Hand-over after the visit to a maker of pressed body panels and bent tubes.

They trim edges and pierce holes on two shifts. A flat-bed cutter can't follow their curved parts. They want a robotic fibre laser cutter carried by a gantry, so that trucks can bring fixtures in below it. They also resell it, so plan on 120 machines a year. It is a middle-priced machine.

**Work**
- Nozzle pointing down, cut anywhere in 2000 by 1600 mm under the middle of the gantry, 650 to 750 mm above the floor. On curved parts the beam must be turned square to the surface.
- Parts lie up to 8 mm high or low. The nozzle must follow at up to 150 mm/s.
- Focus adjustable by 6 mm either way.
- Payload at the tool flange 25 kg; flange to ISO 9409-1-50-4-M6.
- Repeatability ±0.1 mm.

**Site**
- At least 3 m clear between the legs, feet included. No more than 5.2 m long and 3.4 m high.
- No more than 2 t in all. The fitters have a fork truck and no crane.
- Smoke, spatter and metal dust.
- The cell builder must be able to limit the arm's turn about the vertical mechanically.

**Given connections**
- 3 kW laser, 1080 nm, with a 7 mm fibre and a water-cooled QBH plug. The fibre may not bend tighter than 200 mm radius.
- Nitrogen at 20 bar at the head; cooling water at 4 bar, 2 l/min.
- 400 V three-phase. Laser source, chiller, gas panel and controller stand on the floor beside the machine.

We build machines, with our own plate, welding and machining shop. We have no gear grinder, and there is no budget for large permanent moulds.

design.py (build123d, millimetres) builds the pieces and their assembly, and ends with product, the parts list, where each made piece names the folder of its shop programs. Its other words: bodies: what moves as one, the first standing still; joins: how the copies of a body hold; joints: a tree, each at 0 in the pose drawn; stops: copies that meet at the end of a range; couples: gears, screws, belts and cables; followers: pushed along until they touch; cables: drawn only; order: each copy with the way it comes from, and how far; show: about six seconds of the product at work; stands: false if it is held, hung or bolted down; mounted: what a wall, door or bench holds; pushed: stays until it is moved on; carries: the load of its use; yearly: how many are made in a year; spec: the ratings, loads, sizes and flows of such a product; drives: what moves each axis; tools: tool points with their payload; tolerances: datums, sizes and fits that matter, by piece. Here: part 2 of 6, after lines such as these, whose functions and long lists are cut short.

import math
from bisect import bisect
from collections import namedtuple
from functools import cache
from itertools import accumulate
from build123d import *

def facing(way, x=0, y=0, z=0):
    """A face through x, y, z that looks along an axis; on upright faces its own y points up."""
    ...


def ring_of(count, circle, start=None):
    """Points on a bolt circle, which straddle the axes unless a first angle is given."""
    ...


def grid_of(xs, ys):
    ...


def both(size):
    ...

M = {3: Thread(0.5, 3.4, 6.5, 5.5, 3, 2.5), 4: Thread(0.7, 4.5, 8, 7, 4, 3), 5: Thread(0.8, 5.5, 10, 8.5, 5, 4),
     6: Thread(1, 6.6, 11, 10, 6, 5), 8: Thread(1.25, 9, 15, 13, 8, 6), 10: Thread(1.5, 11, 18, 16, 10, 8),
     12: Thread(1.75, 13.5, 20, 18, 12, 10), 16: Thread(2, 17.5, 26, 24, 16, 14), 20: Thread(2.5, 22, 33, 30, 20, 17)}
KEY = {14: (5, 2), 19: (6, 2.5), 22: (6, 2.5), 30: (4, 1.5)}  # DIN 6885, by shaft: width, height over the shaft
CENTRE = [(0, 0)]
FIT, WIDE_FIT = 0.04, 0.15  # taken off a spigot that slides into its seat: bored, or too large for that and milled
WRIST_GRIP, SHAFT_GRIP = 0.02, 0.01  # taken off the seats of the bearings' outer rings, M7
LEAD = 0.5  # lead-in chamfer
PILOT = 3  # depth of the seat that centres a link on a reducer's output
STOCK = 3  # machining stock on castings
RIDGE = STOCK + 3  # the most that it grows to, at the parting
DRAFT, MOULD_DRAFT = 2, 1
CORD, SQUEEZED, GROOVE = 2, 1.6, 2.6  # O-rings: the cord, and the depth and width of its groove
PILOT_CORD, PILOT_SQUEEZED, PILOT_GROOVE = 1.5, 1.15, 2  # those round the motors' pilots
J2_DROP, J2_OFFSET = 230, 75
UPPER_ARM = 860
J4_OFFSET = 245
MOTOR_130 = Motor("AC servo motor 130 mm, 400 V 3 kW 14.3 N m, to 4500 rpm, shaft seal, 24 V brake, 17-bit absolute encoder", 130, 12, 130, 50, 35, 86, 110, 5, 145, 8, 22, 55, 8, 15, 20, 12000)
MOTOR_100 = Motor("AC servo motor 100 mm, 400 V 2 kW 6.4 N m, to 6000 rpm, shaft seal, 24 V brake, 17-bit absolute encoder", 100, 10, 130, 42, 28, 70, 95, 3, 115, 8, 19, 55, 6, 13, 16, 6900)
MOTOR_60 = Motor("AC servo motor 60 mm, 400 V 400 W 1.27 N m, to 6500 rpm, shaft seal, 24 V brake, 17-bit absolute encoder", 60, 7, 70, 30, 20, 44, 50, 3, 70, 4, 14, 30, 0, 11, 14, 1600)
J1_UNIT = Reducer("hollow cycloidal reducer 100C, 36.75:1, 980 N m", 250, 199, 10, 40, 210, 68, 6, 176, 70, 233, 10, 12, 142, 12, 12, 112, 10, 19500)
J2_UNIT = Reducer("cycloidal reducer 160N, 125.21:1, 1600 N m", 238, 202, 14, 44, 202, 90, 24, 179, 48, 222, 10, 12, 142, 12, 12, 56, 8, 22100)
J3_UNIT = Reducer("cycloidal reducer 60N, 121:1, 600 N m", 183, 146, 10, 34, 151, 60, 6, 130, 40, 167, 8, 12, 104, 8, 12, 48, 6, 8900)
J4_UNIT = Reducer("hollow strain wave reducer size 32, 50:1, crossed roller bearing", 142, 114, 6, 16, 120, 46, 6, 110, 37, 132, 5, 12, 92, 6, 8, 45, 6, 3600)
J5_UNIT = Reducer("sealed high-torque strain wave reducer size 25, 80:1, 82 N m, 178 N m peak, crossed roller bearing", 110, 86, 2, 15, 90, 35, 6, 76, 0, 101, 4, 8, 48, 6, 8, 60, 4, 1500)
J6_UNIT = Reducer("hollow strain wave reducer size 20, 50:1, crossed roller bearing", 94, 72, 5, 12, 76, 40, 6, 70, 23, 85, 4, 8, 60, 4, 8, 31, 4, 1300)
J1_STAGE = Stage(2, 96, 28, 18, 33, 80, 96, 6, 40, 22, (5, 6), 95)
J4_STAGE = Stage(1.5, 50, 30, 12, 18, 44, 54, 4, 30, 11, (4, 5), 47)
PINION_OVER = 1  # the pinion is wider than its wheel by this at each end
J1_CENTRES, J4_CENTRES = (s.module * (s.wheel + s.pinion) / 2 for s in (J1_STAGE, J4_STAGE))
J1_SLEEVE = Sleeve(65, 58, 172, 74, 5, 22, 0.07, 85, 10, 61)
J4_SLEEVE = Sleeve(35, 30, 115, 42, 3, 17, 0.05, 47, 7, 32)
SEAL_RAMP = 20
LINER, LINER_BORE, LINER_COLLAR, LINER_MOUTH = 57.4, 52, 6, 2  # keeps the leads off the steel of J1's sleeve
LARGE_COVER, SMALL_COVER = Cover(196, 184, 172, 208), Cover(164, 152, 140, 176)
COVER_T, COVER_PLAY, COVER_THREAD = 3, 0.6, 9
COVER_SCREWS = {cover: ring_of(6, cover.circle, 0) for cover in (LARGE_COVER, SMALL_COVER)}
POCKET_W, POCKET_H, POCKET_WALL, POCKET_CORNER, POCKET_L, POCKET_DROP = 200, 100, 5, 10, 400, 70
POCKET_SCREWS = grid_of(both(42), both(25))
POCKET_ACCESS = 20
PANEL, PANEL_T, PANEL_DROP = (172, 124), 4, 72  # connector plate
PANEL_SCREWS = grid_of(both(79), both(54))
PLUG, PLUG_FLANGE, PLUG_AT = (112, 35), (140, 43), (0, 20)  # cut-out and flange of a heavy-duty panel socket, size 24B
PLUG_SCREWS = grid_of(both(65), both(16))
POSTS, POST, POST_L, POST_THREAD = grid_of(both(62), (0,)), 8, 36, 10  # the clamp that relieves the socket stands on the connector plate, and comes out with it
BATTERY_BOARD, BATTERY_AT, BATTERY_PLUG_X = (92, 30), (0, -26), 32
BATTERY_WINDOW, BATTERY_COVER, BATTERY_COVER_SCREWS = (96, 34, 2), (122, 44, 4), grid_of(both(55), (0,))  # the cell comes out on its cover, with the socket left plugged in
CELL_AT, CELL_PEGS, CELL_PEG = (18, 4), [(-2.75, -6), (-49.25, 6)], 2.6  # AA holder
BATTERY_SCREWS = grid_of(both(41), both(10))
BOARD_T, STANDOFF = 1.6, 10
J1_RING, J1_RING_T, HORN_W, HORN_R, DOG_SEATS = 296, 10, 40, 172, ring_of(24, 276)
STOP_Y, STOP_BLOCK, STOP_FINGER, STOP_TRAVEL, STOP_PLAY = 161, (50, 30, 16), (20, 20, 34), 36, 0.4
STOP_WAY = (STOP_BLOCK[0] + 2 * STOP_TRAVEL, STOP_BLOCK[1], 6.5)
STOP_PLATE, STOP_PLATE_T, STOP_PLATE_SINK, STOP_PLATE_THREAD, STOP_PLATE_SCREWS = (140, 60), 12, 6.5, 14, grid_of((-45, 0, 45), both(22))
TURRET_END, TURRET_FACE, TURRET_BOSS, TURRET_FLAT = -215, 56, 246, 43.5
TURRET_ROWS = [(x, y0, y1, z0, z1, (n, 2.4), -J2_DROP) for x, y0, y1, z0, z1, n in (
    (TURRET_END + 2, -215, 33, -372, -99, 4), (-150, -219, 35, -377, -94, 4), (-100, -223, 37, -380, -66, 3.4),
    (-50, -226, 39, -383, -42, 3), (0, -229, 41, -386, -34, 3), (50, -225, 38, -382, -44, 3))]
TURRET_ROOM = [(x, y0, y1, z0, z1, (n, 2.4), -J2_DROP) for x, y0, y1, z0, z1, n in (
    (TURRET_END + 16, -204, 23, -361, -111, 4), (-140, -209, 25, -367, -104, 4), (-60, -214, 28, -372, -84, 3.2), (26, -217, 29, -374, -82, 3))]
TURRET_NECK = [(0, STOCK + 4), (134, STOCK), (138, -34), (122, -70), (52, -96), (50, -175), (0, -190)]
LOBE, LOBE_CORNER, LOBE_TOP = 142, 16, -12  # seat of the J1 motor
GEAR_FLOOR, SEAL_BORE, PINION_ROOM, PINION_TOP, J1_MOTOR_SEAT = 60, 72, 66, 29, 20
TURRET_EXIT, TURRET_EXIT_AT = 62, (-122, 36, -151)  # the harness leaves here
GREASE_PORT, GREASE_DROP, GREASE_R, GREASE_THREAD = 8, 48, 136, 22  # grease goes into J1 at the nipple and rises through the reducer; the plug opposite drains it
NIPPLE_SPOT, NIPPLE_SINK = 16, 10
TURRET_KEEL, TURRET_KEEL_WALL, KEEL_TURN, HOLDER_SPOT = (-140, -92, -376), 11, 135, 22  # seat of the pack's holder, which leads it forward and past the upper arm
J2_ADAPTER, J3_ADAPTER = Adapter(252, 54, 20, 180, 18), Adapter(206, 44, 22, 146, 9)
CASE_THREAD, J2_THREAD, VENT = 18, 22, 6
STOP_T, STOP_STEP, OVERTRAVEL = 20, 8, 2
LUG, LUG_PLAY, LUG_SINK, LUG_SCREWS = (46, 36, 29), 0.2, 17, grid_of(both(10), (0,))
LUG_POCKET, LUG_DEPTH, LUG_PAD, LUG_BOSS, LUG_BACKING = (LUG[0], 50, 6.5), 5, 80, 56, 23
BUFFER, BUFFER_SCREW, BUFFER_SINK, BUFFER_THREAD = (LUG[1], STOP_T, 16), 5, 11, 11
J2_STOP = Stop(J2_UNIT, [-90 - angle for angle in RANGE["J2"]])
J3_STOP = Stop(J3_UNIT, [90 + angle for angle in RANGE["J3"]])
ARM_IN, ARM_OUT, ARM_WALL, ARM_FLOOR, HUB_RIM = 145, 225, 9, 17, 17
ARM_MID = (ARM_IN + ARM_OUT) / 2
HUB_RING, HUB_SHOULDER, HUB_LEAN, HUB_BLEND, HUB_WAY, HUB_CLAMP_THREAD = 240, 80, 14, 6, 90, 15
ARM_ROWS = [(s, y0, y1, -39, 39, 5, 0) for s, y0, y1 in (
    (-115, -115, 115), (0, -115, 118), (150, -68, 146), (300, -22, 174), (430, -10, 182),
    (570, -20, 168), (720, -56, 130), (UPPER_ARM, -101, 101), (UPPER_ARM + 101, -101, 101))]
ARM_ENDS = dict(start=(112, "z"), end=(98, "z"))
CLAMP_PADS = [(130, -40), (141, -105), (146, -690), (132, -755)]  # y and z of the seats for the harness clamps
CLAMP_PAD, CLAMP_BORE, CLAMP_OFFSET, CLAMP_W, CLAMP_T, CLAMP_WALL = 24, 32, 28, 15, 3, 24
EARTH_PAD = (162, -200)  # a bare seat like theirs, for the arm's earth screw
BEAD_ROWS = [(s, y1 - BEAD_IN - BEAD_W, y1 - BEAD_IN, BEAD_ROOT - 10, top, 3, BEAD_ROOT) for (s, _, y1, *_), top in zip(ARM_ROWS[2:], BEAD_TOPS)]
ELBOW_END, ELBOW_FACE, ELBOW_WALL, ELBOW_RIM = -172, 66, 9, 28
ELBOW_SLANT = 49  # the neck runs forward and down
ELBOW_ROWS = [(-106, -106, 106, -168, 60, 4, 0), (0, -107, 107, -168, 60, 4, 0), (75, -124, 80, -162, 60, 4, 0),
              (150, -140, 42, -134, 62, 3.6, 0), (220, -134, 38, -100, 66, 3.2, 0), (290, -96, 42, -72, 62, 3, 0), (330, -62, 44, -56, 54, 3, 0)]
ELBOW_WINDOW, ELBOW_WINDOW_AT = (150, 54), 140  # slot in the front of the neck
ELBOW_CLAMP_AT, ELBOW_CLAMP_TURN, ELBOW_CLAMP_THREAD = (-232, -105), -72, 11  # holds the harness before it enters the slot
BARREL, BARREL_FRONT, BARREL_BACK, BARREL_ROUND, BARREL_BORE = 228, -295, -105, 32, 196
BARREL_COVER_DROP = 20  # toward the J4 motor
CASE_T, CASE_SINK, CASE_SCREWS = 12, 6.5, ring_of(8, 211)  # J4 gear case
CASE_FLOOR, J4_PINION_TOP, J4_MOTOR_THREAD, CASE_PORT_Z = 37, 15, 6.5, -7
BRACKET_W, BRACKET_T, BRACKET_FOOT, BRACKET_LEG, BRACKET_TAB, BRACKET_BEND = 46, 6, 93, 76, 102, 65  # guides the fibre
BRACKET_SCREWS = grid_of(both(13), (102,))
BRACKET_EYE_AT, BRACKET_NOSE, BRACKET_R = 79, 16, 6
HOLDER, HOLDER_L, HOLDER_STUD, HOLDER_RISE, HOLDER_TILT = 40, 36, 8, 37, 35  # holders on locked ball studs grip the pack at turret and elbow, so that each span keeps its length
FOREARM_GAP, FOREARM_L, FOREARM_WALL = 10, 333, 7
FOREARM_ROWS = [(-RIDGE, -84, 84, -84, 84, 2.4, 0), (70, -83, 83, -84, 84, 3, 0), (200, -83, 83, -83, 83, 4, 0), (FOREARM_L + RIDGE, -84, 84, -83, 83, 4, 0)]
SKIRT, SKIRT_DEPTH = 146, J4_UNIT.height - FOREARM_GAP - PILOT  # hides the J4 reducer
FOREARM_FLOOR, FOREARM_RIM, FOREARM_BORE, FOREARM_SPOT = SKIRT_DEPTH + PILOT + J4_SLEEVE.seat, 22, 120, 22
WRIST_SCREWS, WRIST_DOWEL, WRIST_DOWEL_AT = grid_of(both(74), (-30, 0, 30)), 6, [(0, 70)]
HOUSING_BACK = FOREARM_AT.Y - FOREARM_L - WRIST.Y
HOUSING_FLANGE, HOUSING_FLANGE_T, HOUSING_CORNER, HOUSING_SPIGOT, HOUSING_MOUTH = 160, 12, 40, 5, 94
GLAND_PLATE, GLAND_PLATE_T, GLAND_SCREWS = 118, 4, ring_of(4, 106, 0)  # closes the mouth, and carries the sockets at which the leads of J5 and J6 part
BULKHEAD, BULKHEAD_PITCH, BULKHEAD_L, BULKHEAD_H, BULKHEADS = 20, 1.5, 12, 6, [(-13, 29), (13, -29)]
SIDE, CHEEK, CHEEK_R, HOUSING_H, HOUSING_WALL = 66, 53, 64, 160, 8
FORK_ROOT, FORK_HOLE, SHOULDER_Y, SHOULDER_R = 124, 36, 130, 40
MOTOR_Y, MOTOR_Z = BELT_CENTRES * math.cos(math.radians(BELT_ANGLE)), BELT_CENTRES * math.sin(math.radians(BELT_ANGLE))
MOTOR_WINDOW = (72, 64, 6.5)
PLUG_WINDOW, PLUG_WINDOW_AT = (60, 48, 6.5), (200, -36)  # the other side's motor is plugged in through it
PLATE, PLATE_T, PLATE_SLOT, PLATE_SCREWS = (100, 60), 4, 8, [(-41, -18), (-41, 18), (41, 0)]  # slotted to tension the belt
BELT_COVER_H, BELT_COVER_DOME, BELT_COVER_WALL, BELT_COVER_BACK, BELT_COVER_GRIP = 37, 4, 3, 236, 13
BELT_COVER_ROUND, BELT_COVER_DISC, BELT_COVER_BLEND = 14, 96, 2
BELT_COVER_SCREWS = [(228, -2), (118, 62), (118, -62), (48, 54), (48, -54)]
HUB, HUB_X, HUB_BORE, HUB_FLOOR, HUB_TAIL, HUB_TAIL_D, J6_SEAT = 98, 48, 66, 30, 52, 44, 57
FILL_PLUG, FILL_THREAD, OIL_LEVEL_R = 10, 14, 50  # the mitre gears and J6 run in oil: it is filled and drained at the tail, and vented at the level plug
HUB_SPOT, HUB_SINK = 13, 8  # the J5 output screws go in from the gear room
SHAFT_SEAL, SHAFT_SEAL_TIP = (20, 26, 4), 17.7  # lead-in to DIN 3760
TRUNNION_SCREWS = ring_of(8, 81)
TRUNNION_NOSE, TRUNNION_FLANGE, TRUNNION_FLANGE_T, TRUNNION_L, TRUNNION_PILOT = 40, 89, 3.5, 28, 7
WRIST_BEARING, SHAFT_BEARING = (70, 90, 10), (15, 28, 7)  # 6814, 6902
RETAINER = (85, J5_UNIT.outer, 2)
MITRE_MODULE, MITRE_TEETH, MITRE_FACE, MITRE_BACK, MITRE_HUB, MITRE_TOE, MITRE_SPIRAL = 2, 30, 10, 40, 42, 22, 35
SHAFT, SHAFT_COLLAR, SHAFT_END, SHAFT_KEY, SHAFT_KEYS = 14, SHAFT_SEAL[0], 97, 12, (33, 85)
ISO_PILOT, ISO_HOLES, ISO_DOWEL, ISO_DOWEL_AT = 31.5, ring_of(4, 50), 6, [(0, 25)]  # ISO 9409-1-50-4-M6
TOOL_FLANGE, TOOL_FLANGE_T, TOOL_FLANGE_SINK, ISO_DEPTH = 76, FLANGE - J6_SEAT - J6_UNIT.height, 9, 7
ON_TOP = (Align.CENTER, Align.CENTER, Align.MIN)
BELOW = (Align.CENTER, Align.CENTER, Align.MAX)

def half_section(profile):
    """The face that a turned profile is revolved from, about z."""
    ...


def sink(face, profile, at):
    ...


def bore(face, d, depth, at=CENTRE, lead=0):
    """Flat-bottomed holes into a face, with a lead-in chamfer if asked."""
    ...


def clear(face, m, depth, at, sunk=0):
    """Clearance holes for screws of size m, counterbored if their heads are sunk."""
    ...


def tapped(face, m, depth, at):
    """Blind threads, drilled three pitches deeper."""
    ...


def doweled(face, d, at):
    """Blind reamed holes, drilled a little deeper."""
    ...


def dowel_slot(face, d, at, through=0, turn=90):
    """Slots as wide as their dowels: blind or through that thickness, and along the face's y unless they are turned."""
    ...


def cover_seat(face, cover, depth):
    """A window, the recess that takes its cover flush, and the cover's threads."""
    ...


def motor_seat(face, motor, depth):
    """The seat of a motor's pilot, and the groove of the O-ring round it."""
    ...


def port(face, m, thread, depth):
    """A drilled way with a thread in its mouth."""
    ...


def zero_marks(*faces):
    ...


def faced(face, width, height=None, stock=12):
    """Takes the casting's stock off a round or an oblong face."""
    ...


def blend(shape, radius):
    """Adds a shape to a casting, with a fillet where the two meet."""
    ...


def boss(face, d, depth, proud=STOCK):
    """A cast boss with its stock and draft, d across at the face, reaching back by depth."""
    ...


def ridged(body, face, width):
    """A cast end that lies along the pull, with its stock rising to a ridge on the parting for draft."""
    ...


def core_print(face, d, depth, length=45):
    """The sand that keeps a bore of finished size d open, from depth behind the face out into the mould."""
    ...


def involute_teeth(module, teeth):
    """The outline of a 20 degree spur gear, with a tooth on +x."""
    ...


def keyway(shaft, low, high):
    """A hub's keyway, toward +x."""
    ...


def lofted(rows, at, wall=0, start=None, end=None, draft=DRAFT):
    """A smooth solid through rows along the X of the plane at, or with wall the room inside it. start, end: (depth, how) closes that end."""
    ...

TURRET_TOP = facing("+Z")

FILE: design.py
TURRET_LOBE = facing("-Z", 0, J1_CENTRES, -J1_STAGE.motor_drop)
LOBE_FACE, LOBE_FACED = TURRET_LOBE.shift_origin(TURRET_LOBE.origin + Vector(0, 12.5, 0)), (LOBE + 20, LOBE + 10)
TURRET_SIDE = facing("+X", TURRET_FACE, -J2_OFFSET, -J2_DROP)
TURRET_BACK = facing("-X", TURRET_END, -J2_OFFSET, -J2_DROP)
TURRET_REAR, TURRET_UNDER = facing("+Y", *TURRET_EXIT_AT), facing("-Z", *TURRET_KEEL)
TURRET_MARK = facing("-Y", 0, -TURRET_NECK[1][0] - 1, -7)
GREASE_PORTS, GREASE_WAY = [facing("+X", GREASE_R, 0, -GREASE_DROP), facing("-X", -GREASE_R, 0, -GREASE_DROP)], GREASE_R - J1_UNIT.spigot / 2 + 1


@cache
def turret_blank():
    with BuildPart() as turret:
        add(lofted(TURRET_ROWS, Plane.XY, start=(44, "flat"), end=(14, "flat"), draft=0))
        with BuildSketch(Plane.XZ) as neck:
            Polygon(*TURRET_NECK, align=None)
            fillet(neck.vertices().filter_by(lambda v: v.X > 100 and v.Y < 0), 40)
            fillet(neck.vertices().filter_by(lambda v: 0 < v.X < 100), 12)
        blend(revolve(axis=Axis.Z, mode=Mode.PRIVATE), 8)
        with BuildPart() as lobe:
            high = J1_STAGE.motor_drop + LOBE_TOP + 2 * STOCK
            with BuildSketch(facing("+X", 0, J1_CENTRES + 5, LOBE_TOP - high / 2)) as side:
                Rectangle(LOBE - 6, high)
                fillet(side.vertices().group_by(Axis.Y)[-1].sort_by(Axis.X)[-1], 2 * LOBE_CORNER)
            extrude(amount=LOBE / 2, both=True, taper=DRAFT)
            ends = lobe.edges().filter_by(lambda e: abs(e.center().X) > LOBE / 2 - 1)
            fillet(ends.filter_by(lambda e: e.center().Z > -J1_STAGE.motor_drop and e.center().Y > J1_CENTRES - 30), LOBE_CORNER)
        with BuildPart():  # flat at the back, to clear the cutter that faces the J1 motor's seat
            add(boss(TURRET_SIDE, TURRET_BOSS, TURRET_FACE))
            split(bisect_by=Plane((0, TURRET_FLAT, 0), z_dir=Vector(0, 1, 0).rotate(Axis.Z, -1.2)), keep=Keep.BOTTOM)
        add(boss(TURRET_BACK, LARGE_COVER.pad, 40))
    return turret.part


@cache
def turret_core():
    with BuildPart() as core:
        add(lofted(TURRET_ROOM, Plane.XY, start=(32, "flat"), end=(10, "flat"), draft=0))
        add(core_print(TURRET_SIDE, J2_ADAPTER.pilot, 45))
        add(core_print(TURRET_BACK, LARGE_COVER.window, 30))
        add(core_print(TURRET_TOP, J1_UNIT.spigot, GEAR_FLOOR - STOCK))
        add(core_print(TURRET_TOP.offset(-GEAR_FLOOR + 10), SEAL_BORE, 45, 0))
        add(core_print(facing("-Z", z=-170), SEAL_BORE + 14, 82, 0))
        add(core_print(TURRET_LOBE, PINION_ROOM, J1_STAGE.motor_drop - PINION_TOP - STOCK, 25))
        with Locations((0, J1_CENTRES, -PINION_TOP - STOCK)):  # where the gears mesh
            Box(PINION_ROOM - 2 * STOCK - 6, PINION_ROOM, GEAR_FLOOR - PINION_TOP - 2 * STOCK, align=(Align.CENTER, Align.MAX, Align.MAX))
    return core.part


def make_turret():
    with BuildPart() as turret:
        add(turret_blank())
        add(turret_core(), mode=Mode.SUBTRACT)
        faced(TURRET_TOP, 2 * TURRET_BOSS)
        bore(TURRET_TOP, J1_UNIT.spigot, GEAR_FLOOR, lead=LEAD)
        bore(TURRET_TOP.offset(-GEAR_FLOOR), J1_SLEEVE.seal, J1_SLEEVE.seal_w, lead=LEAD)
        bore(TURRET_TOP, SEAL_BORE, GEAR_FLOOR + 30)
        tapped(TURRET_TOP, J1_UNIT.case_screw, CASE_THREAD, J1_UNIT.case_holes)
        faced(LOBE_FACE, *LOBE_FACED, 8)
        motor_seat(TURRET_LOBE, MOTOR_130, J1_MOTOR_SEAT)
        bore(TURRET_LOBE, PINION_ROOM, J1_STAGE.motor_drop - PINION_TOP)
        tapped(TURRET_LOBE, MOTOR_130.screw, 15, MOTOR_130.holes)
        faced(TURRET_SIDE, TURRET_BOSS + 2)
        bore(TURRET_SIDE, J2_ADAPTER.pilot, 45, lead=LEAD)
        tapped(TURRET_SIDE, J2_UNIT.case_screw, J2_THREAD, J2_UNIT.case_holes)
        faced(TURRET_BACK, TURRET_BOSS)
        cover_seat(TURRET_BACK, LARGE_COVER, 30)
        bore(TURRET_REAR.offset(STOCK), TURRET_EXIT, 50 + STOCK)
        for face in GREASE_PORTS:
            port(face, GREASE_PORT, GREASE_THREAD, GREASE_WAY)
        bore(GREASE_PORTS[1], NIPPLE_SPOT, NIPPLE_SINK)
        faced(TURRET_UNDER, HOLDER_SPOT)
        bore(TURRET_UNDER, HOLDER_STUD, TURRET_KEEL_WALL)  # M8
        zero_marks(TURRET_MARK)
    return turret.part


ARM_ALONG = Plane((ARM_MID, 0, 0), x_dir=(0, 0, -1), z_dir=(1, 0, 0))
Hub = namedtuple("Hub", "inner outer unit cover seat")  # seat: how deep the reducer's output lies in the arm
ARM_HUBS = [Hub(facing("-X", ARM_IN, 0, z), facing("+X", ARM_OUT, 0, z), unit, cover, start + unit.height - ARM_IN)
            for z, unit, cover, start in ((0, J2_UNIT, LARGE_COVER, TURRET_FACE + J2_ADAPTER.seat), (-UPPER_ARM, J3_UNIT, SMALL_COVER, ELBOW_FACE + J3_ADAPTER.seat))]
J2_HUB = ARM_HUBS[0]
RING_DEPTH = ARM_OUT - ARM_IN - J2_HUB.seat - ARM_FLOOR - STOCK  # from the outer face to the floor as cast
ARM_LUGS = [facing("-X", ARM_IN, 0, z) for z in (-J2_STOP.radius, J3_STOP.radius - UPPER_ARM)]
*ARM_CLAMPS, ARM_EARTH = ARM_PADS = [facing("+Y", ARM_MID, y, z) for y, z in (*CLAMP_PADS, EARTH_PAD)]


def behind(face, depth):
    """A face that lies so deep behind another, and looks the other way."""
    return Plane(face.offset(-depth).origin, z_dir=-face.z_dir)


@cache
def upper_arm_blank():
    with BuildPart() as arm:
        add(lofted(ARM_ROWS, ARM_ALONG, **ARM_ENDS))
        add(lofted(BEAD_ROWS, ARM_ALONG))
        for hub in ARM_HUBS:
            add(boss(hub.inner, hub.cover.pad, 15))
            add(boss(hub.outer, hub.cover.pad, 15))
        for pad in ARM_PADS:
            add(ridged(boss(pad, CLAMP_PAD, 16, RIDGE), pad, CLAMP_PAD))
        for pad in ARM_LUGS:
            add(boss(pad, LUG_PAD, ARM_WALL))
        hub = ARM_HUBS[0]
        with BuildPart(mode=Mode.SUBTRACT) as recess:
            add(boss(behind(hub.inner, hub.seat - STOCK), hub.unit.output - 2 * STOCK - 2, hub.seat + 1, 0))
            fillet(recess.edges().sort_by(Axis.X)[-1], STOCK)
    return arm.part


@cache
def upper_arm_core():
    with BuildPart() as core:
        add(lofted(ARM_ROWS, ARM_ALONG, ARM_WALL, **ARM_ENDS))
        with BuildSketch(Plane(Location(facing("+X", ARM_MID)) * Rot(0, 0, HUB_LEAN))) as ring:
            Circle(HUB_RING / 2)
            with Locations((0, HUB_RING / 2 - HUB_SHOULDER)):
                Rectangle(2 * HUB_RING, HUB_RING)
            fillet(ring.vertices().filter_by_position(Axis.X, *both(HUB_RING / 2)), HUB_BLEND)
        extrude(amount=ARM_OUT - ARM_MID, both=True, taper=-DRAFT, mode=Mode.SUBTRACT)
        with BuildSketch(facing("-Z", ARM_OUT - (HUB_RIM + RING_DEPTH) / 2)):
            SlotOverall(HUB_WAY, RING_DEPTH - HUB_RIM, rotation=90)
        extrude(amount=HUB_RING / 2 + STOCK)
        for hub, depth in zip(ARM_HUBS, (RING_DEPTH, 30)):
            add(boss(behind(hub.inner, hub.seat + ARM_FLOOR), hub.cover.outer, hub.seat + ARM_FLOOR), mode=Mode.SUBTRACT)
            add(boss(behind(hub.outer, HUB_RIM), hub.cover.outer + 4, HUB_RIM, 0), mode=Mode.SUBTRACT)
            add(core_print(hub.outer, hub.cover.window, depth))
        for pad in ARM_LUGS:
            add(boss(behind(pad, LUG_BACKING), LUG_BOSS, LUG_BACKING - STOCK, 0), mode=Mode.SUBTRACT)
    return core.part


def make_upper_arm():
    with BuildPart() as arm:
        add(upper_arm_blank())
        add(upper_arm_core(), mode=Mode.SUBTRACT)
        for inner, outer, unit, cover, seat in ARM_HUBS:
            faced(inner, cover.pad + 4)
            bore(inner, unit.output, seat, lead=LEAD)
            dowel_slot(inner.offset(-seat), unit.dowel, unit.dowel_at)
            faced(outer, cover.pad + 4)
            cover_seat(outer, cover, ARM_OUT - ARM_IN - seat - ARM_FLOOR)
            clear(inner, unit.out_screw, seat + ARM_FLOOR, unit.out_holes)
            bore(inner, 8, seat + ARM_FLOOR)  # M8 grease nipple
        for pad in ARM_PADS:
            faced(pad, CLAMP_PAD + 1)
        tapped(ARM_PADS[0], 6, HUB_CLAMP_THREAD, CENTRE)  # ends in the ring
        for pad in ARM_PADS[1:]:
            bore(pad, 6, CLAMP_WALL)  # M6
        for pad in ARM_LUGS:
            faced(pad, LUG_PAD + 2)
            with BuildSketch(pad):
                RectangleRounded(*LUG_POCKET)
            extrude(amount=-LUG_DEPTH, mode=Mode.SUBTRACT)
            bore(pad, 10, LUG_BACKING, LUG_SCREWS)  # M10
    return arm.part


ELBOW_ALONG = Plane((0, 0, 0), x_dir=Vector(0, -1, 0).rotate(Axis.X, ELBOW_SLANT), z_dir=(1, 0, 0))
ELBOW_SIDE, ELBOW_BACK = facing("+X", ELBOW_FACE), facing("-X", ELBOW_END)
ELBOW_FRONT, ELBOW_REAR = facing("-Y", 0, BARREL_FRONT, -J4_OFFSET), facing("+Y", 0, BARREL_BACK, -J4_OFFSET - BARREL_COVER_DROP)
ELBOW_CLAMP = Plane(Location(facing("+X", ELBOW_FACE, *ELBOW_CLAMP_AT)) * Rot(0, 0, ELBOW_CLAMP_TURN))
ELBOW_SLOT = Plane(ELBOW_ALONG.from_local_coords((ELBOW_WINDOW_AT, -90, 0)), x_dir=ELBOW_ALONG.x_dir, z_dir=-ELBOW_ALONG.y_dir)


def barrel(d, front, back, corner):
    """The J4 barrel or its room, between two depths behind the elbow's front face, rounded at the back."""
    with BuildPart() as drum:
        with Locations(ELBOW_FRONT.offset(-front)):
            Cylinder(d / 2, back - front, align=BELOW)
        fillet(drum.edges().sort_by(Axis.Y)[-1], corner)
    return drum.part


@cache
def elbow_blank():
    with BuildPart() as elbow:
        add(lofted(ELBOW_ROWS, ELBOW_ALONG, start=(104, "z")))
        blend(ridged(barrel(BARREL, -RIDGE, BARREL_BACK - BARREL_FRONT - 3, BARREL_ROUND), ELBOW_FRONT, BARREL), 12)
        blend(boss(ELBOW_SIDE, J3_ADAPTER.outer - 6, 50), 4)
        add(boss(ELBOW_BACK, SMALL_COVER.pad, 40))
        add(boss(ELBOW_CLAMP, CLAMP_PAD, 40))
        add(ridged(boss(ELBOW_REAR, SMALL_COVER.pad + 2, 24, RIDGE), ELBOW_REAR, SMALL_COVER.pad))
    return elbow.part


@cache
def elbow_core():
    with BuildPart() as core:
        add(lofted(ELBOW_ROWS, ELBOW_ALONG, ELBOW_WALL, start=(104, "z")))
        add(boss(facing("-X", ELBOW_FACE - ELBOW_RIM), J3_ADAPTER.outer - 2, ELBOW_RIM, 0), mode=Mode.SUBTRACT)
        add(boss(facing("+X", ELBOW_END + 22), SMALL_COVER.pad - 4, 22, 0), mode=Mode.SUBTRACT)
        add(boss(ELBOW_REAR, SMALL_COVER.pad + 20, 18, 30), mode=Mode.SUBTRACT)
        add(barrel(BARREL - 2 * ELBOW_WALL - 4, 22, BARREL_BACK - BARREL_FRONT - 18, BARREL_ROUND - ELBOW_WALL))
        add(core_print(ELBOW_SIDE, J3_ADAPTER.pilot, 40))
        add(core_print(ELBOW_BACK, SMALL_COVER.window, 35))
        add(core_print(ELBOW_FRONT, BARREL_BORE, 30))
        add(core_print(ELBOW_REAR, SMALL_COVER.window, 30))
        with BuildSketch(ELBOW_SLOT):
            SlotOverall(*ELBOW_WINDOW)
        extrude(amount=85)
    return core.part


def make_elbow():
    with BuildPart() as elbow:
        add(elbow_blank())
        add(elbow_core(), mode=Mode.SUBTRACT)
        faced(ELBOW_SIDE, J3_ADAPTER.outer + 4)
        bore(ELBOW_SIDE, J3_ADAPTER.pilot, 40, lead=LEAD)
        tapped(ELBOW_SIDE, J3_UNIT.case_screw, CASE_THREAD, J3_UNIT.case_holes)
        faced(ELBOW_FRONT, BARREL + 4)
        bore(ELBOW_FRONT, BARREL_BORE, 30, lead=LEAD)
        tapped(ELBOW_FRONT, 6, 13, CASE_SCREWS)
        faced(ELBOW_CLAMP, CLAMP_PAD + 1)
        tapped(ELBOW_CLAMP, 6, ELBOW_CLAMP_THREAD, CENTRE)
        for face in (ELBOW_BACK, ELBOW_REAR):
            faced(face, SMALL_COVER.pad + 4, stock=20)
            cover_seat(face, SMALL_COVER, 35)
    return elbow.part


FOREARM_ALONG = Plane((0, 0, 0), x_dir=(0, -1, 0), z_dir=(1, 0, 0))
FOREARM_REAR, FOREARM_FRONT = facing("+Y"), facing("-Y", 0, -FOREARM_L)
FOREARM_INSIDE, FOREARM_MARK = facing("-Y", 0, -FOREARM_FLOOR), facing("+X", FOREARM_ROWS[0][4], -8)


@cache
def forearm_blank():
    width = 2 * FOREARM_ROWS[0][2]
    return ridged(ridged(lofted(FOREARM_ROWS, FOREARM_ALONG), FOREARM_REAR, width), FOREARM_FRONT, width)


@cache
def forearm_core():
    places = (FOREARM_FLOOR + STOCK - FOREARM_WALL, FOREARM_ROWS[2][0], FOREARM_L - FOREARM_RIM + FOREARM_WALL)
    rows = [(s, *row[1:5], n, 0) for s, row, n in zip(places, FOREARM_ROWS[1:], (3.1, 4.3, 4.3))]  # a little squarer than the skin, which keeps the corners as thin as the sides
    with BuildPart() as core:
        add(lofted(rows, FOREARM_ALONG, FOREARM_WALL, start=(FOREARM_WALL + 10, "flat"), end=(FOREARM_WALL + 10, "flat")))
        add(core_print(FOREARM_FRONT, FOREARM_BORE, 35))
        add(core_print(FOREARM_REAR, SKIRT, SKIRT_DEPTH - STOCK))
        add(core_print(FOREARM_INSIDE.offset(10), J4_SLEEVE.outer + 2, 40, 0))
    return core.part


def make_forearm():
    seat = FOREARM_REAR.offset(-SKIRT_DEPTH)
    with BuildPart() as forearm:
        add(forearm_blank())
        add(forearm_core(), mode=Mode.SUBTRACT)
        for face in (FOREARM_REAR, FOREARM_FRONT):
            faced(face, 2 * SKIRT)
        bore(FOREARM_REAR, SKIRT, SKIRT_DEPTH, lead=LEAD)
        bore(seat, J4_UNIT.output, PILOT, lead=LEAD)
        bore(seat, J4_SLEEVE.outer, 30)
        clear(seat, J4_UNIT.out_screw, 30, J4_UNIT.out_holes)
        dowel_slot(seat.offset(-PILOT), J4_UNIT.dowel, J4_UNIT.dowel_at)
        bore(FOREARM_FRONT, FOREARM_BORE, 35, lead=LEAD)
        bore(FOREARM_INSIDE.offset(6), FOREARM_SPOT, 6, J4_UNIT.out_holes)
        bore(FOREARM_INSIDE.offset(6), J4_SLEEVE.collar + 4, 6)
        tapped(FOREARM_FRONT, 6, 15, WRIST_SCREWS)
        doweled(FOREARM_FRONT, WRIST_DOWEL, WRIST_DOWEL_AT)
        zero_marks(FOREARM_MARK)
    return forearm.part


# The two sides of the wrist housing are alike, turned half round the forearm's axis: J5 is driven on +x, J6 on -x.
HOUSING_SIDES = [facing("+X", SIDE), Plane((-SIDE, 0, 0), x_dir=(0, 1, 0), z_dir=(-1, 0, 0))]
HOUSING_SEATS = [J5_UNIT.collar, WRIST_BEARING[1] - WRIST_GRIP]
HOUSING_REAR, HOUSING_MARK = facing("+Y", 0, HOUSING_BACK), facing("+Z", (SIDE + CHEEK) / 2, 0, CHEEK_R + 1)
MOTOR_PLATE_SCREWS = [(MOTOR_Y + x, MOTOR_Z + y) for x, y in PLATE_SCREWS]


def wrist_outline(back, inset=0):
    """The wrist seen along J5: round at the cheek, as high as the forearm round the motors."""
    flare = math.atan2(HOUSING_H / 2 - CHEEK_R, SHOULDER_Y)
    touch = Vector(-math.sin(flare), math.cos(flare)) * CHEEK_R
    knee = (touch.X + (HOUSING_H / 2 - touch.Y) / math.tan(flare), HOUSING_H / 2)
    with BuildSketch(mode=Mode.PRIVATE) as outline:
        with BuildLine():
            Polyline((touch.X, -touch.Y), (knee[0], -knee[1]), (back, -knee[1]), (back, knee[1]), knee, (touch.X, touch.Y))
            ThreePointArc((touch.X, touch.Y), (-CHEEK_R, 0), (touch.X, -touch.Y))
        make_face()
        fillet(outline.vertices().filter_by_position(Axis.X, back - 1, back + 1), SHOULDER_R - 10)
        fillet(outline.vertices().filter_by_position(Axis.X, knee[0] - 1, knee[0] + 1), 200)
        if inset:
            offset(amount=-inset)
    return outline.sketch.face()


@cache
def wrist_housing_blank():
    with BuildPart() as housing:
        with BuildSketch(facing("+X")):
            add(wrist_outline(HOUSING_BACK - 4, -2))
        extrude(amount=SIDE + STOCK, both=True, taper=1.5)
        with BuildPart() as flange:  # thick enough at the back for its spigot
            thick = HOUSING_FLANGE_T + HOUSING_SPIGOT + 2 * STOCK + 2
            with BuildSketch(facing("+X", 0, HOUSING_BACK + (HOUSING_SPIGOT - HOUSING_FLANGE_T) / 2)):
                Rectangle(thick, HOUSING_FLANGE + 2)
            extrude(amount=HOUSING_FLANGE / 2, both=True, taper=1.2)
            fillet(flange.edges().filter_by(Axis.Y).filter_by(lambda e: abs(e.center().X) > 1), HOUSING_CORNER)
    return housing.part

@cache
def wrist_housing_core():
    with BuildPart() as core:
        with BuildSketch(facing("+X", -SIDE + 10)) as room:  # room for the motors
            add(wrist_outline(HOUSING_BACK - 4, HOUSING_WALL - 2))
            with Locations(((FORK_ROOT + HOUSING_WALL + HOUSING_BACK - HOUSING_FLANGE_T) / 2, 0)):
                Rectangle(HOUSING_BACK - HOUSING_FLANGE_T - FORK_ROOT - HOUSING_WALL, HOUSING_H, mode=Mode.INTERSECT)
            fillet(room.vertices().group_by(Axis.X)[0], 6)
        extrude(amount=2 * SIDE - 20)
        with BuildSketch(facing("+Z", z=-HOUSING_H / 2 - 25)), Locations((0, (FORK_ROOT - CHEEK_R - 30) / 2)):  # the fork's gap
            RectangleRounded(2 * CHEEK, FORK_ROOT + CHEEK_R + 30, 10)
        extrude(amount=HOUSING_H + 50)
        with Locations(facing("+Y", 0, FORK_ROOT - 5)):  # joins the two, and is blanked off
            Cylinder(FORK_HOLE / 2, 20, align=ON_TOP)
        with Locations(HOUSING_REAR.offset(-25)):
            Cylinder(HOUSING_MOUTH / 2, 70, align=ON_TOP)
        for side in HOUSING_SIDES:
            add(core_print(side, J5_UNIT.collar, 20, 30))
    return core.part


def make_wrist_housing():
    with BuildPart() as housing:
        add(wrist_housing_blank())
        add(wrist_housing_core(), mode=Mode.SUBTRACT)
        faced(HOUSING_REAR.offset(HOUSING_SPIGOT), 2 * HOUSING_FLANGE)
        with BuildSketch(HOUSING_REAR):
            Circle(HOUSING_FLANGE)
            Circle((FOREARM_BORE - WIDE_FIT) / 2, mode=Mode.SUBTRACT)
        extrude(amount=HOUSING_SPIGOT, mode=Mode.SUBTRACT)
        clear(HOUSING_REAR, 6, HOUSING_FLANGE_T, WRIST_SCREWS)
        doweled(HOUSING_REAR, WRIST_DOWEL, WRIST_DOWEL_AT)
        tapped(HOUSING_REAR.offset(HOUSING_SPIGOT), 4, 9.5, GLAND_SCREWS)
        zero_marks(HOUSING_MARK)
        for side, seat in zip(HOUSING_SIDES, HOUSING_SEATS):
            faced(side.shift_origin(side.origin + Vector(0, HOUSING_BACK - HOUSING_FLANGE_T - 200, 0)), 400, 400, 20)
            bore(side, seat, SIDE - CHEEK, lead=LEAD)
            with BuildSketch(side):
                with Locations((MOTOR_Y, MOTOR_Z)):
                    RectangleRounded(*MOTOR_WINDOW)
                with Locations(PLUG_WINDOW_AT):
                    RectangleRounded(*PLUG_WINDOW)
            extrude(amount=-12, mode=Mode.SUBTRACT)
            bore(side, 4, SIDE - CHEEK, J5_UNIT.case_holes)  # M4
            bore(side, 4, 10, MOTOR_PLATE_SCREWS)  # M4
            tapped(side, 4, 8.5, BELT_COVER_SCREWS)
    return housing.part


HUB_DRIVEN, HUB_FREE = facing("+X", HUB_X), facing("-X", -HUB_X)
HUB_FRONT, HUB_REAR = facing("-Y", 0, -J6_SEAT), facing("+Y", 0, HUB_TAIL)
HUB_PILOT, HUB_INSIDE = HUB_X - SIDE - J5_UNIT.flange + J5_UNIT.height, facing("-X", HUB_FLOOR)
HUB_LEVEL, HUB_MARKS = facing("+Z", z=OIL_LEVEL_R), [facing("+Z", HUB_X - 6, 0, HUB / 2 - 1), facing("+Z", 0, 6 - J6_SEAT, J6_UNIT.outer / 2)]


@cache
def wrist_body_blank():
    with BuildPart() as body:
        add(boss(HUB_DRIVEN, HUB - 2, HUB_X))
        add(boss(HUB_FREE, HUB - 2, HUB_X))
        add(ridged(Solid.make_cylinder(J6_UNIT.outer / 2, J6_SEAT + RIDGE, HUB_FRONT.offset(-J6_SEAT)), HUB_FRONT, J6_UNIT.outer))
        add(ridged(boss(HUB_REAR, HUB_TAIL_D, 15, RIDGE), HUB_REAR, HUB_TAIL_D))
    return body.part


@cache
def wrist_body_core():
    with BuildPart() as core:
        add(core_print(HUB_FREE, HUB_BORE, HUB_X + HUB_FLOOR - STOCK, 30))
        add(core_print(HUB_FRONT, HUB_BORE - 2, J6_SEAT, 30))
    return core.part


def make_wrist_body():
    with BuildPart() as body:
        add(wrist_body_blank())
        for face in (HUB_DRIVEN, HUB_FREE, HUB_FRONT, HUB_REAR):
            faced(face, 2 * HUB)
        bore(HUB_FREE.offset(-SQUEEZED), HUB_BORE, HUB_X + HUB_FLOOR - SQUEEZED, lead=LEAD)
        bore(HUB_FREE, HUB_BORE + 2 * GROOVE, SQUEEZED)
        tapped(HUB_FREE, 4, 8, TRUNNION_SCREWS)
        bore(HUB_FRONT, J6_UNIT.spigot, J6_UNIT.spigot_h + 1, lead=LEAD)
        bore(HUB_FRONT, HUB_BORE - 1, J6_SEAT - 4)
        tapped(HUB_FRONT, J6_UNIT.case_screw, 9.5, J6_UNIT.case_holes)
        bore(HUB_DRIVEN, J5_UNIT.output, HUB_PILOT, lead=LEAD)
        clear(HUB_DRIVEN, J5_UNIT.out_screw, HUB_X - HUB_FLOOR, J5_UNIT.out_holes)
        bore(HUB_INSIDE, HUB_SPOT, HUB_SINK, J5_UNIT.out_holes)
        dowel_slot(HUB_DRIVEN.offset(-HUB_PILOT), J5_UNIT.dowel, [(x, -y) for x, y in J5_UNIT.dowel_at])
        port(HUB_REAR, FILL_PLUG, FILL_THREAD, HUB_TAIL - 20)
        port(HUB_LEVEL, VENT, 2 * VENT, OIL_LEVEL_R - 20)
        zero_marks(*HUB_MARKS)
    return body.part


# ================================================================ pieces on the base
def make_fork_pocket():
    with BuildPart() as pocket:
        with BuildSketch(facing("+Y")):
            RectangleRounded(POCKET_W, POCKET_H, POCKET_CORNER)
            RectangleRounded(POCKET_W - 2 * POCKET_WALL, POCKET_H - 2 * POCKET_WALL, POCKET_CORNER - POCKET_WALL, mode=Mode.SUBTRACT)
        extrude(amount=POCKET_L / 2, both=True)
        clear(facing("-X", -POCKET_W / 2), 10, POCKET_WALL, POCKET_SCREWS)
        bore(facing("+X", POCKET_W / 2), POCKET_ACCESS, POCKET_WALL, POCKET_SCREWS)
    return pocket.part


PLUG_HOLES, POST_HOLES = ([(PLUG_AT[0] + x, PLUG_AT[1] + y) for x, y in holes] for holes in (PLUG_SCREWS, POSTS))
BATTERY_COVER_HOLES, STANDOFF_D = [(BATTERY_AT[0] + x, BATTERY_AT[1] + y) for x, y in BATTERY_COVER_SCREWS], 4.2


def make_connector_plate():
    top = facing("+Z", z=PANEL_T)
    with BuildPart() as plate:
        with BuildSketch():
            RectangleRounded(*PANEL, 6)
            with Locations(PLUG_AT):
                RectangleRounded(*PLUG, 2, mode=Mode.SUBTRACT)
            with Locations(BATTERY_AT):
                RectangleRounded(*BATTERY_WINDOW, mode=Mode.SUBTRACT)
        extrude(amount=PANEL_T)
        clear(top, 5, PANEL_T, PANEL_SCREWS)
        bore(top, 4, PANEL_T, PLUG_HOLES + BATTERY_COVER_HOLES)  # M4
        bore(top, 5, PANEL_T, POST_HOLES)  # M5
    return plate.part


def make_battery_cover():
    top = facing("+Z", z=PANEL_T)
    with BuildPart() as cover:
        with BuildSketch():
            RectangleRounded(*BATTERY_COVER)
        extrude(amount=PANEL_T)
        clear(top, 4, PANEL_T, BATTERY_COVER_SCREWS)
        bore(top, STANDOFF_D, PANEL_T, BATTERY_SCREWS)
    return cover.part


def make_j1_stop():
    top = facing("+Z", z=J1_RING_T)
    with BuildPart() as ring:
        with BuildSketch() as flat:
            Circle(J1_RING / 2)
            Rectangle(HORN_W, HORN_R, align=(Align.CENTER, Align.MAX))
            fillet(flat.vertices().filter_by_position(Axis.Y, -J1_RING / 2, -J1_UNIT.outer / 2), 2)
            Circle(J1_UNIT.collar / 2 + 0.5, mode=Mode.SUBTRACT)
        extrude(amount=J1_RING_T)
        clear(top, J1_UNIT.case_screw, J1_RING_T, J1_UNIT.case_holes)
        bore(top, 10, J1_RING_T, DOG_SEATS)  # M10
    return ring.part


BLOCK_OUTLINE, FINGER_OUTLINE = (STOP_BLOCK[0], STOP_BLOCK[1] - STOP_PLAY, STOP_WAY[2] + 0.5), (*STOP_FINGER[:2], 1)


def make_stop_block():
    with BuildPart() as block:
        with BuildSketch():
            RectangleRounded(*BLOCK_OUTLINE)
        extrude(amount=STOP_PLAY - STOP_BLOCK[2])
        with BuildSketch():
            RectangleRounded(*FINGER_OUTLINE)
        extrude(amount=STOP_FINGER[2])
    return block.part


def make_stop_plate():
    with BuildPart() as plate:
        with BuildSketch():
            RectangleRounded(*STOP_PLATE, 6)
            RectangleRounded(STOP_FINGER[0] + 2 * STOP_TRAVEL + 4, STOP_FINGER[1] + 1, 2, mode=Mode.SUBTRACT)
        extrude(amount=STOP_PLATE_T)
        clear(facing("+Z", z=STOP_PLATE_T), 6, STOP_PLATE_T, STOP_PLATE_SCREWS, STOP_PLATE_SINK)
    return plate.part


def board(size, screws):
    with BuildPart() as pcb:
        Box(*size, BOARD_T, align=ON_TOP)
        bore(facing("+Z", z=BOARD_T), 3.2, BOARD_T, screws)
    return pcb.part


def make_battery_board():
    with BuildPart() as pcb:
        add(board(BATTERY_BOARD, BATTERY_SCREWS))
        bore(facing("+Z", *CELL_AT, BOARD_T), CELL_PEG, BOARD_T, CELL_PEGS)
    return pcb.part


# ================================================================ turned pieces of the joints
def turned(profile):
    with BuildPart() as piece:
        revolve(half_section(profile), Axis.Z)
    return piece.part


def ramp(d, tip):
    """The length of the taper that leads a lip seal onto its track."""
    return round((d - tip) / 2 / math.tan(math.radians(SEAL_RAMP)), 1)


def sleeve_profile(s, stock=0):
    """A cable sleeve from its collar's underside: a press seat, then a plain tube for the lip seal."""
    seat, track = s.outer + s.press + 2 * stock, s.outer - 0.1 + 2 * stock
    return [(s.inner, s.collar_h, 0.5), (s.collar, s.collar_h, 0.3), (s.collar, 0), (seat, 0), (seat, -s.seat),
            (track, -s.seat - 1), (track, ramp(track, s.tip) - s.length), (s.tip, -s.length), (s.inner, -s.length, 0.3)]


def make_j1_sleeve():
    return turned(sleeve_profile(J1_SLEEVE))


def make_j1_liner():
    top = J1_SLEEVE.collar_h + LINER_COLLAR
    with BuildPart() as liner:
        revolve(half_section([(LINER_BORE, top), (J1_SLEEVE.collar, top, 1), (J1_SLEEVE.collar, J1_SLEEVE.collar_h), (LINER, J1_SLEEVE.collar_h),
                              (LINER, -J1_SLEEVE.length - LINER_MOUTH, LEAD), (LINER_BORE, -J1_SLEEVE.length - LINER_MOUTH)]), Axis.Z)
        lower, upper = liner.edges().filter_by(GeomType.CIRCLE).filter_by(lambda e: abs(e.radius - LINER_BORE / 2) < 0.01).sort_by(Axis.Z)
        fillet(lower, LINER_MOUTH)
        fillet(upper, LINER_COLLAR - 1)
    return liner.part


def make_j4_sleeve():
    return turned(sleeve_profile(J4_SLEEVE))


def wheel_profile(s, stock=0):
    tip = s.module * (s.wheel + 2)
    return [(s.bore - 2 * stock, 0, LEAD), (tip, 0), (tip, s.width + stock), (s.bore - 2 * stock, s.width + stock, LEAD + 2 * stock)]


def wheel(stage):
    with BuildPart() as gear:
        extrude(involute_teeth(stage.module, stage.wheel), stage.width)
        revolve(half_section(wheel_profile(stage)), Axis.Z, mode=Mode.INTERSECT)
        clear(facing("+Z", z=stage.width), stage.screw, stage.width, ring_of(6, stage.circle))
    return gear.part


def pinion_profile(s, motor, stock=0):
    tip, top = s.module * (s.pinion + 2), s.hub_l + s.width + 2 * PINION_OVER + stock
    return [(motor.shaft - 2 * stock, 0, LEAD), (s.hub, 0, LEAD), (s.hub, s.hub_l), (tip, s.hub_l), (tip, top), (motor.shaft - 2 * stock, top, LEAD + 2 * stock)]


def pinion(stage, motor):
    top = stage.hub_l + stage.width + 2 * PINION_OVER
    with BuildPart() as gear:
        extrude(involute_teeth(stage.module, stage.pinion), top)
        revolve(half_section(pinion_profile(stage, motor)), Axis.Z, mode=Mode.INTERSECT)
        keyway(motor.shaft, 0, top)
        bore(facing("+X", stage.hub / 2, 0, stage.hub_l / 2), stage.set_screw[0], stage.hub / 2)  # thread of the set screw
    return gear.part


def make_j1_wheel():
    return wheel(J1_STAGE)


def make_j1_pinion():
    return pinion(J1_STAGE, MOTOR_130)


def make_j4_wheel():
    return wheel(J4_STAGE)


def make_j4_pinion():
    return pinion(J4_STAGE, MOTOR_60)


def adapter_floor(a, unit):
    return a.seat - unit.spigot_h - 1


def adapter_profile(a, unit, motor):
    floor, shroud, groove = adapter_floor(a, unit), unit.outer + 2, motor.pilot + 2 * PILOT_GROOVE
    return [(motor.pilot, PILOT_SQUEEZED - a.pilot_h, 0.3), (groove, PILOT_SQUEEZED - a.pilot_h), (groove, -a.pilot_h), (a.pilot - WIDE_FIT, -a.pilot_h, LEAD), (a.pilot - WIDE_FIT, 0),
            (a.outer, 0, 2), (a.outer, a.height, 1), (shroud, a.height, 1), (shroud, a.seat), (unit.spigot, a.seat, 0.3), (unit.spigot, floor), (motor.pilot, floor, LEAD)]


def vent_face(a, unit):
    """Where the old grease leaves, under the adapter."""
    return facing("-Y", 0, -a.outer / 2, adapter_floor(a, unit) + 1)


def adapter_mark(a, stop):
    """Faces the lug when the joint is at zero."""
    return facing("-Y", 0, -a.outer / 2, a.height - 5) if stop is J2_STOP else facing("+Y", 0, a.outer / 2, a.height - 5)


def adapter(a, stop, motor):
    unit = stop.unit
    with BuildPart() as cup:
        revolve(half_section(adapter_profile(a, unit, motor)), Axis.Z)
        clear(facing("-Z"), unit.case_screw, a.seat, unit.case_holes)
        tapped(facing("-Z", z=-a.pilot_h), motor.screw, motor.flange + 3, motor.holes)
        port(vent_face(a, unit), VENT, 2 * VENT, (a.outer - unit.spigot) / 2 + VENT)
        zero_marks(adapter_mark(a, stop))
    return cup.part


def make_j2_adapter():
    return adapter(J2_ADAPTER, J2_STOP, MOTOR_130)


def make_j3_adapter():
    return adapter(J3_ADAPTER, J3_STOP, MOTOR_100)


def stop_ends(s):
    """The faces that carry a stop's buffers, each square to the lug that meets it."""
    turns = (max(s.limits) + OVERTRAVEL, min(s.limits) - OVERTRAVEL)
    return [Plane(Rot(0, 0, turn) * Location(facing(way, s.radius, side * (LUG[0] / 2 + BUFFER[2]), STOP_T / 2))) for turn, way, side in zip(turns, ("-Y", "+Y"), (1, -1))]


def stop_outline(s):
    with BuildSketch(mode=Mode.PRIVATE) as outline:
        Circle(s.radius + LUG[1] / 2)
        for end in stop_ends(s):
            split(bisect_by=end, keep=Keep.BOTTOM)
        Circle(s.unit.outer / 2)
        Circle(s.unit.collar / 2 + 0.5, mode=Mode.SUBTRACT)
    return outline.sketch.face()


def stop_ring(s):
    top = facing("+Z", z=STOP_T)
    with BuildPart() as ring:
        extrude(stop_outline(s), STOP_T, (0, 0, 1))
        bore(top, s.unit.outer + 2, STOP_T - STOP_STEP)
        clear(top, s.unit.case_screw, STOP_T, s.unit.case_holes)
        for end in stop_ends(s):
            tapped(end, BUFFER_SCREW, BUFFER_THREAD, CENTRE)
    return ring.part


def make_j2_stop():
    return stop_ring(J2_STOP)


def make_j3_stop():
    return stop_ring(J3_STOP)


LUG_MARKS = [facing(way, 0, side * LUG[1] / 2, LUG[2] - 5) for way, side in (("+Y", 1), ("-Y", -1))]


def make_stop_lug():
    with BuildPart() as lug:
        Box(LUG[0] - LUG_PLAY, *LUG[1:], align=ON_TOP)
        clear(facing("+Z", z=LUG[2]), 10, LUG[2], LUG_SCREWS, LUG_SINK)
        zero_marks(*LUG_MARKS)
    return lug.part


CASE_BACK, CASE_SEAL = J4_STAGE.motor_drop, CASE_FLOOR + J4_SLEEVE.seal_w  # the seal opens toward the grease, which presses it against its shoulder
GEAR_CASE = [(J4_UNIT.spigot, 0, LEAD), (BARREL, 0, 1), (BARREL, -CASE_T, LEAD), (BARREL_BORE - WIDE_FIT, -CASE_T), (BARREL_BORE - WIDE_FIT, -CASE_T - 6),
             (BARREL_BORE - 4, -CASE_T - 10), (BARREL_BORE - 4, -CASE_BACK, 1), (J4_SLEEVE.outer + 4, -CASE_BACK, LEAD), (J4_SLEEVE.outer + 4, -CASE_SEAL),
             (J4_SLEEVE.seal, -CASE_SEAL), (J4_SLEEVE.seal, -CASE_FLOOR, LEAD), (J4_UNIT.spigot, -CASE_FLOOR)]
CASE_FRONT, CASE_MOTOR, CASE_MARK = facing("+Z"), facing("-Z", 0, -J4_CENTRES, -CASE_BACK), facing("+Z", FOREARM_MARK.origin.X + 10)
CASE_PORTS = [facing(way, 0, side * BARREL / 2, CASE_PORT_Z) for way, side in (("+Y", 1), ("-Y", -1))]  # grease goes in below and comes out above, and a fifth is drawn off again
CASE_PORT_L = (BARREL - J4_UNIT.spigot) / 2 + 1


def make_j4_gear_case():
    with BuildPart() as case:
        revolve(half_section(GEAR_CASE), Axis.Z)
        clear(CASE_FRONT, 6, CASE_T, CASE_SCREWS, CASE_SINK)
        tapped(CASE_FRONT, J4_UNIT.case_screw, 10.5, J4_UNIT.case_holes)
        bore(CASE_FRONT, 5, CASE_T, BRACKET_SCREWS)  # M5
        motor_seat(CASE_MOTOR, MOTOR_60, CASE_BACK - J4_PINION_TOP)
        tapped(CASE_MOTOR, MOTOR_60.screw, J4_MOTOR_THREAD, MOTOR_60.holes)
        for face in CASE_PORTS:
            port(face, VENT, 2 * VENT, CASE_PORT_L)
        zero_marks(CASE_MARK)
    return case.part


def round_cover(cover):
    with BuildPart() as disc:
        Cylinder(cover.outer / 2, COVER_T, align=ON_TOP)
        clear(facing("+Z", z=COVER_T), 4, COVER_T, COVER_SCREWS[cover])
    return disc.part


def make_large_cover():
    return round_cover(LARGE_COVER)


def make_small_cover():
    return round_cover(SMALL_COVER)


BRACKET_AXIS = Axis((0, BRACKET_LEG, BRACKET_T + BRACKET_R), (1, 0, 0))
BRACKET_TAB_FACE = Plane(Pos(BRACKET_AXIS.position) * Rot(BRACKET_BEND, 0, 0) * Pos(0, 0, -BRACKET_T - BRACKET_R))
BRACKET_EYE = Plane(Location(BRACKET_TAB_FACE) * Pos(0, BRACKET_EYE_AT) * Rot(180, 0, 0))
BRACKET_HOLES = [(x, y - BRACKET_FOOT) for x, y in BRACKET_SCREWS]


def bracket_tab():
    with BuildSketch(mode=Mode.PRIVATE) as tab:
        Rectangle(BRACKET_W, BRACKET_TAB, align=(Align.CENTER, Align.MIN))
        fillet(tab.vertices().group_by(Axis.Y)[-1], BRACKET_NOSE)
    return tab.sketch.face()


def make_fibre_bracket():
    with BuildPart() as bracket:
        Box(BRACKET_W, BRACKET_LEG, BRACKET_T, align=(Align.CENTER, Align.MIN, Align.MIN))
        revolve(bracket.faces().sort_by(Axis.Y)[-1], BRACKET_AXIS, BRACKET_BEND)
        extrude(BRACKET_TAB_FACE * bracket_tab(), BRACKET_T, BRACKET_TAB_FACE.z_dir)
        clear(facing("+Z", z=BRACKET_T), 5, BRACKET_T, BRACKET_HOLES)
        bore(BRACKET_EYE, HOLDER_STUD, BRACKET_T)  # M8
    return bracket.part


# ================================================================ wrist
def make_motor_plate():
    with BuildPart() as plate:
        with BuildSketch() as flat:
            Rectangle(*PLATE)
            chamfer(flat.vertices().group_by(Axis.X)[-1], 18)
            fillet(flat.vertices(), 3)
            Circle(MOTOR_60.pilot / 2 + 0.15, mode=Mode.SUBTRACT)
            with Locations(*PLATE_SCREWS):
                SlotCenterToCenter(PLATE_SLOT, M[4].clearance, mode=Mode.SUBTRACT)
        extrude(amount=PLATE_T)
        bore(facing("+Z", z=PLATE_T), MOTOR_60.screw, PLATE_T, MOTOR_60.holes)  # M4
    return plate.part


def make_gland_plate():
    top = facing("+Z", z=GLAND_PLATE_T)
    with BuildPart() as plate:
        Cylinder(GLAND_PLATE / 2, GLAND_PLATE_T, align=ON_TOP)
        clear(top, 4, GLAND_PLATE_T, GLAND_SCREWS)
        bore(top, BULKHEAD, GLAND_PLATE_T, BULKHEADS)  # M20 x 1.5
    return plate.part


def belt_cover_disc(z, d, foot, crown):
    """Adds the raised disc over the pulley on the J5 axis, with a round at its foot and one at its crown."""
    add(Solid.make_cone(d / 2, d / 2 - BELT_COVER_DOME, BELT_COVER_DOME, Plane.XY.offset(z)))
    fillet(edges().filter_by(GeomType.CIRCLE).filter_by(lambda e: math.isclose(e.radius, d / 2)), foot)
    fillet(edges().group_by(Axis.Z)[-1], crown)


def belt_cover_room():
    inside = BELT_COVER_H - BELT_COVER_WALL
    with BuildPart() as room:
        with BuildSketch():
            add(wrist_outline(BELT_COVER_BACK, BELT_COVER_WALL))
        extrude(amount=inside, taper=MOULD_DRAFT)
        fillet(room.edges().group_by(Axis.Z)[-1], BELT_COVER_ROUND - BELT_COVER_WALL)
        belt_cover_disc(inside, BELT_COVER_DISC - 2, BELT_COVER_BLEND + BELT_COVER_WALL, BELT_COVER_BLEND)
        with Locations(*BELT_COVER_SCREWS):
            Cone(6, 6.6, BELT_COVER_H, align=ON_TOP, mode=Mode.SUBTRACT)
    return room.part


def make_belt_cover():
    with BuildPart() as cover:
        with BuildSketch():
            add(wrist_outline(BELT_COVER_BACK))
        extrude(amount=BELT_COVER_H, taper=MOULD_DRAFT)
        fillet(cover.edges().group_by(Axis.Z)[-1], BELT_COVER_ROUND)
        belt_cover_disc(BELT_COVER_H, BELT_COVER_DISC, BELT_COVER_BLEND, BELT_COVER_BLEND + BELT_COVER_WALL)
        add(belt_cover_room(), mode=Mode.SUBTRACT)
        well, hole = M[4].counterbore, M[4].clearance
        sink(facing("+Z"), [(0, 0), (hole + 0.5, 0), (hole, BELT_COVER_GRIP), (well, BELT_COVER_GRIP), (well + 0.8, BELT_COVER_H), (0, BELT_COVER_H)], BELT_COVER_SCREWS)
    return cover.part


BEARING_AT, BEARING_SEAT, SEAL_AT = SIDE - WRIST_BEARING[2] - HUB_X, SHAFT_BEARING[1] - SHAFT_GRIP, 10
TRUNNION = [(BEARING_SEAT, -TRUNNION_PILOT, 0.3), (HUB_BORE - FIT, -TRUNNION_PILOT, LEAD), (HUB_BORE - FIT, 0), (TRUNNION_FLANGE, 0, 0.3),
            (TRUNNION_FLANGE, TRUNNION_FLANGE_T, 0.3), (WRIST_BEARING[0] + 3, TRUNNION_FLANGE_T), (WRIST_BEARING[0] + 3, BEARING_AT), (WRIST_BEARING[0], BEARING_AT),
            (WRIST_BEARING[0], SIDE - HUB_X, LEAD), (TRUNNION_NOSE, SIDE - HUB_X), (TRUNNION_NOSE, TRUNNION_L, LEAD), (BEARING_SEAT, TRUNNION_L, 0.3),
            (BEARING_SEAT, TRUNNION_L - SHAFT_BEARING[2]), (SHAFT_SEAL[1], TRUNNION_L - SHAFT_BEARING[2], 0.3), (SHAFT_SEAL[1], SEAL_AT),
            (SHAFT_SEAL[1] - 1, SEAL_AT), (SHAFT_SEAL[1] - 1, 0), (BEARING_SEAT, 0)]


def make_trunnion():
    with BuildPart() as trunnion:
        revolve(half_section(TRUNNION), Axis.Z)
        clear(facing("-Z"), 4, TRUNNION_FLANGE_T, TRUNNION_SCREWS)
    return trunnion.part


SHAFT_SEATS = (HUB_X - TRUNNION_PILOT, HUB_X + TRUNNION_L - SHAFT_BEARING[2])
SHAFT_STEPS = (SHAFT_SEATS[0] + 0.5, HUB_X + TRUNNION_L - 0.5)  # short of the inner rings' faces, so that the shims bear on those
KEYSEAT = KEY[SHAFT][0] - KEY[SHAFT][1]


def cross_shaft_profile(stock=0):
    """The collar between the bearings is the seal's track, hardened and plunge ground."""
    track = SHAFT_COLLAR + 2 * stock
    return [(0, MITRE_TOE), (SHAFT - FIT, MITRE_TOE, LEAD), (SHAFT - FIT, SHAFT_STEPS[0]), (SHAFT_BEARING[0], SHAFT_STEPS[0], 0.2), (SHAFT_BEARING[0], HUB_X), (SHAFT_SEAL_TIP, HUB_X),
            (track, HUB_X + ramp(track, SHAFT_SEAL_TIP)), (track, SHAFT_SEATS[1] - ramp(track, SHAFT_SEAL_TIP)), (SHAFT_SEAL_TIP, SHAFT_SEATS[1]), (SHAFT_BEARING[0], SHAFT_SEATS[1]),
            (SHAFT_BEARING[0], SHAFT_STEPS[1], 0.2), (SHAFT - FIT, SHAFT_STEPS[1]), (SHAFT - FIT, SHAFT_END, LEAD), (0, SHAFT_END)]


def make_cross_shaft():
    with BuildPart() as shaft:
        revolve(half_section(cross_shaft_profile()), Axis.Z)
        with BuildSketch(facing("+X", SHAFT / 2)), Locations(*grid_of((0,), SHAFT_KEYS)):
            SlotOverall(SHAFT_KEY, KEY[SHAFT][0], rotation=90)
        extrude(amount=-KEYSEAT, mode=Mode.SUBTRACT)
    return shaft.part


def make_bearing_retainer():
    inner, outer, thick = RETAINER
    with BuildPart() as ring:
        Cylinder(outer / 2, thick, align=ON_TOP)
        bore(facing("+Z", z=thick), inner, thick)
        clear(facing("+Z", z=thick), 4, thick, J5_UNIT.case_holes)
    return ring.part


TOOL_FLANGE_PROFILE = [(0, 0), (J6_UNIT.output, 0), (J6_UNIT.output, -PILOT, LEAD), (TOOL_FLANGE, -PILOT, LEAD), (TOOL_FLANGE, TOOL_FLANGE_T, 1),
                       (ISO_PILOT, TOOL_FLANGE_T, LEAD), (ISO_PILOT, TOOL_FLANGE_T - ISO_DEPTH), (0, TOOL_FLANGE_T - ISO_DEPTH)]
FLANGE_MARK = facing("+Y", 0, TOOL_FLANGE / 2, 6)
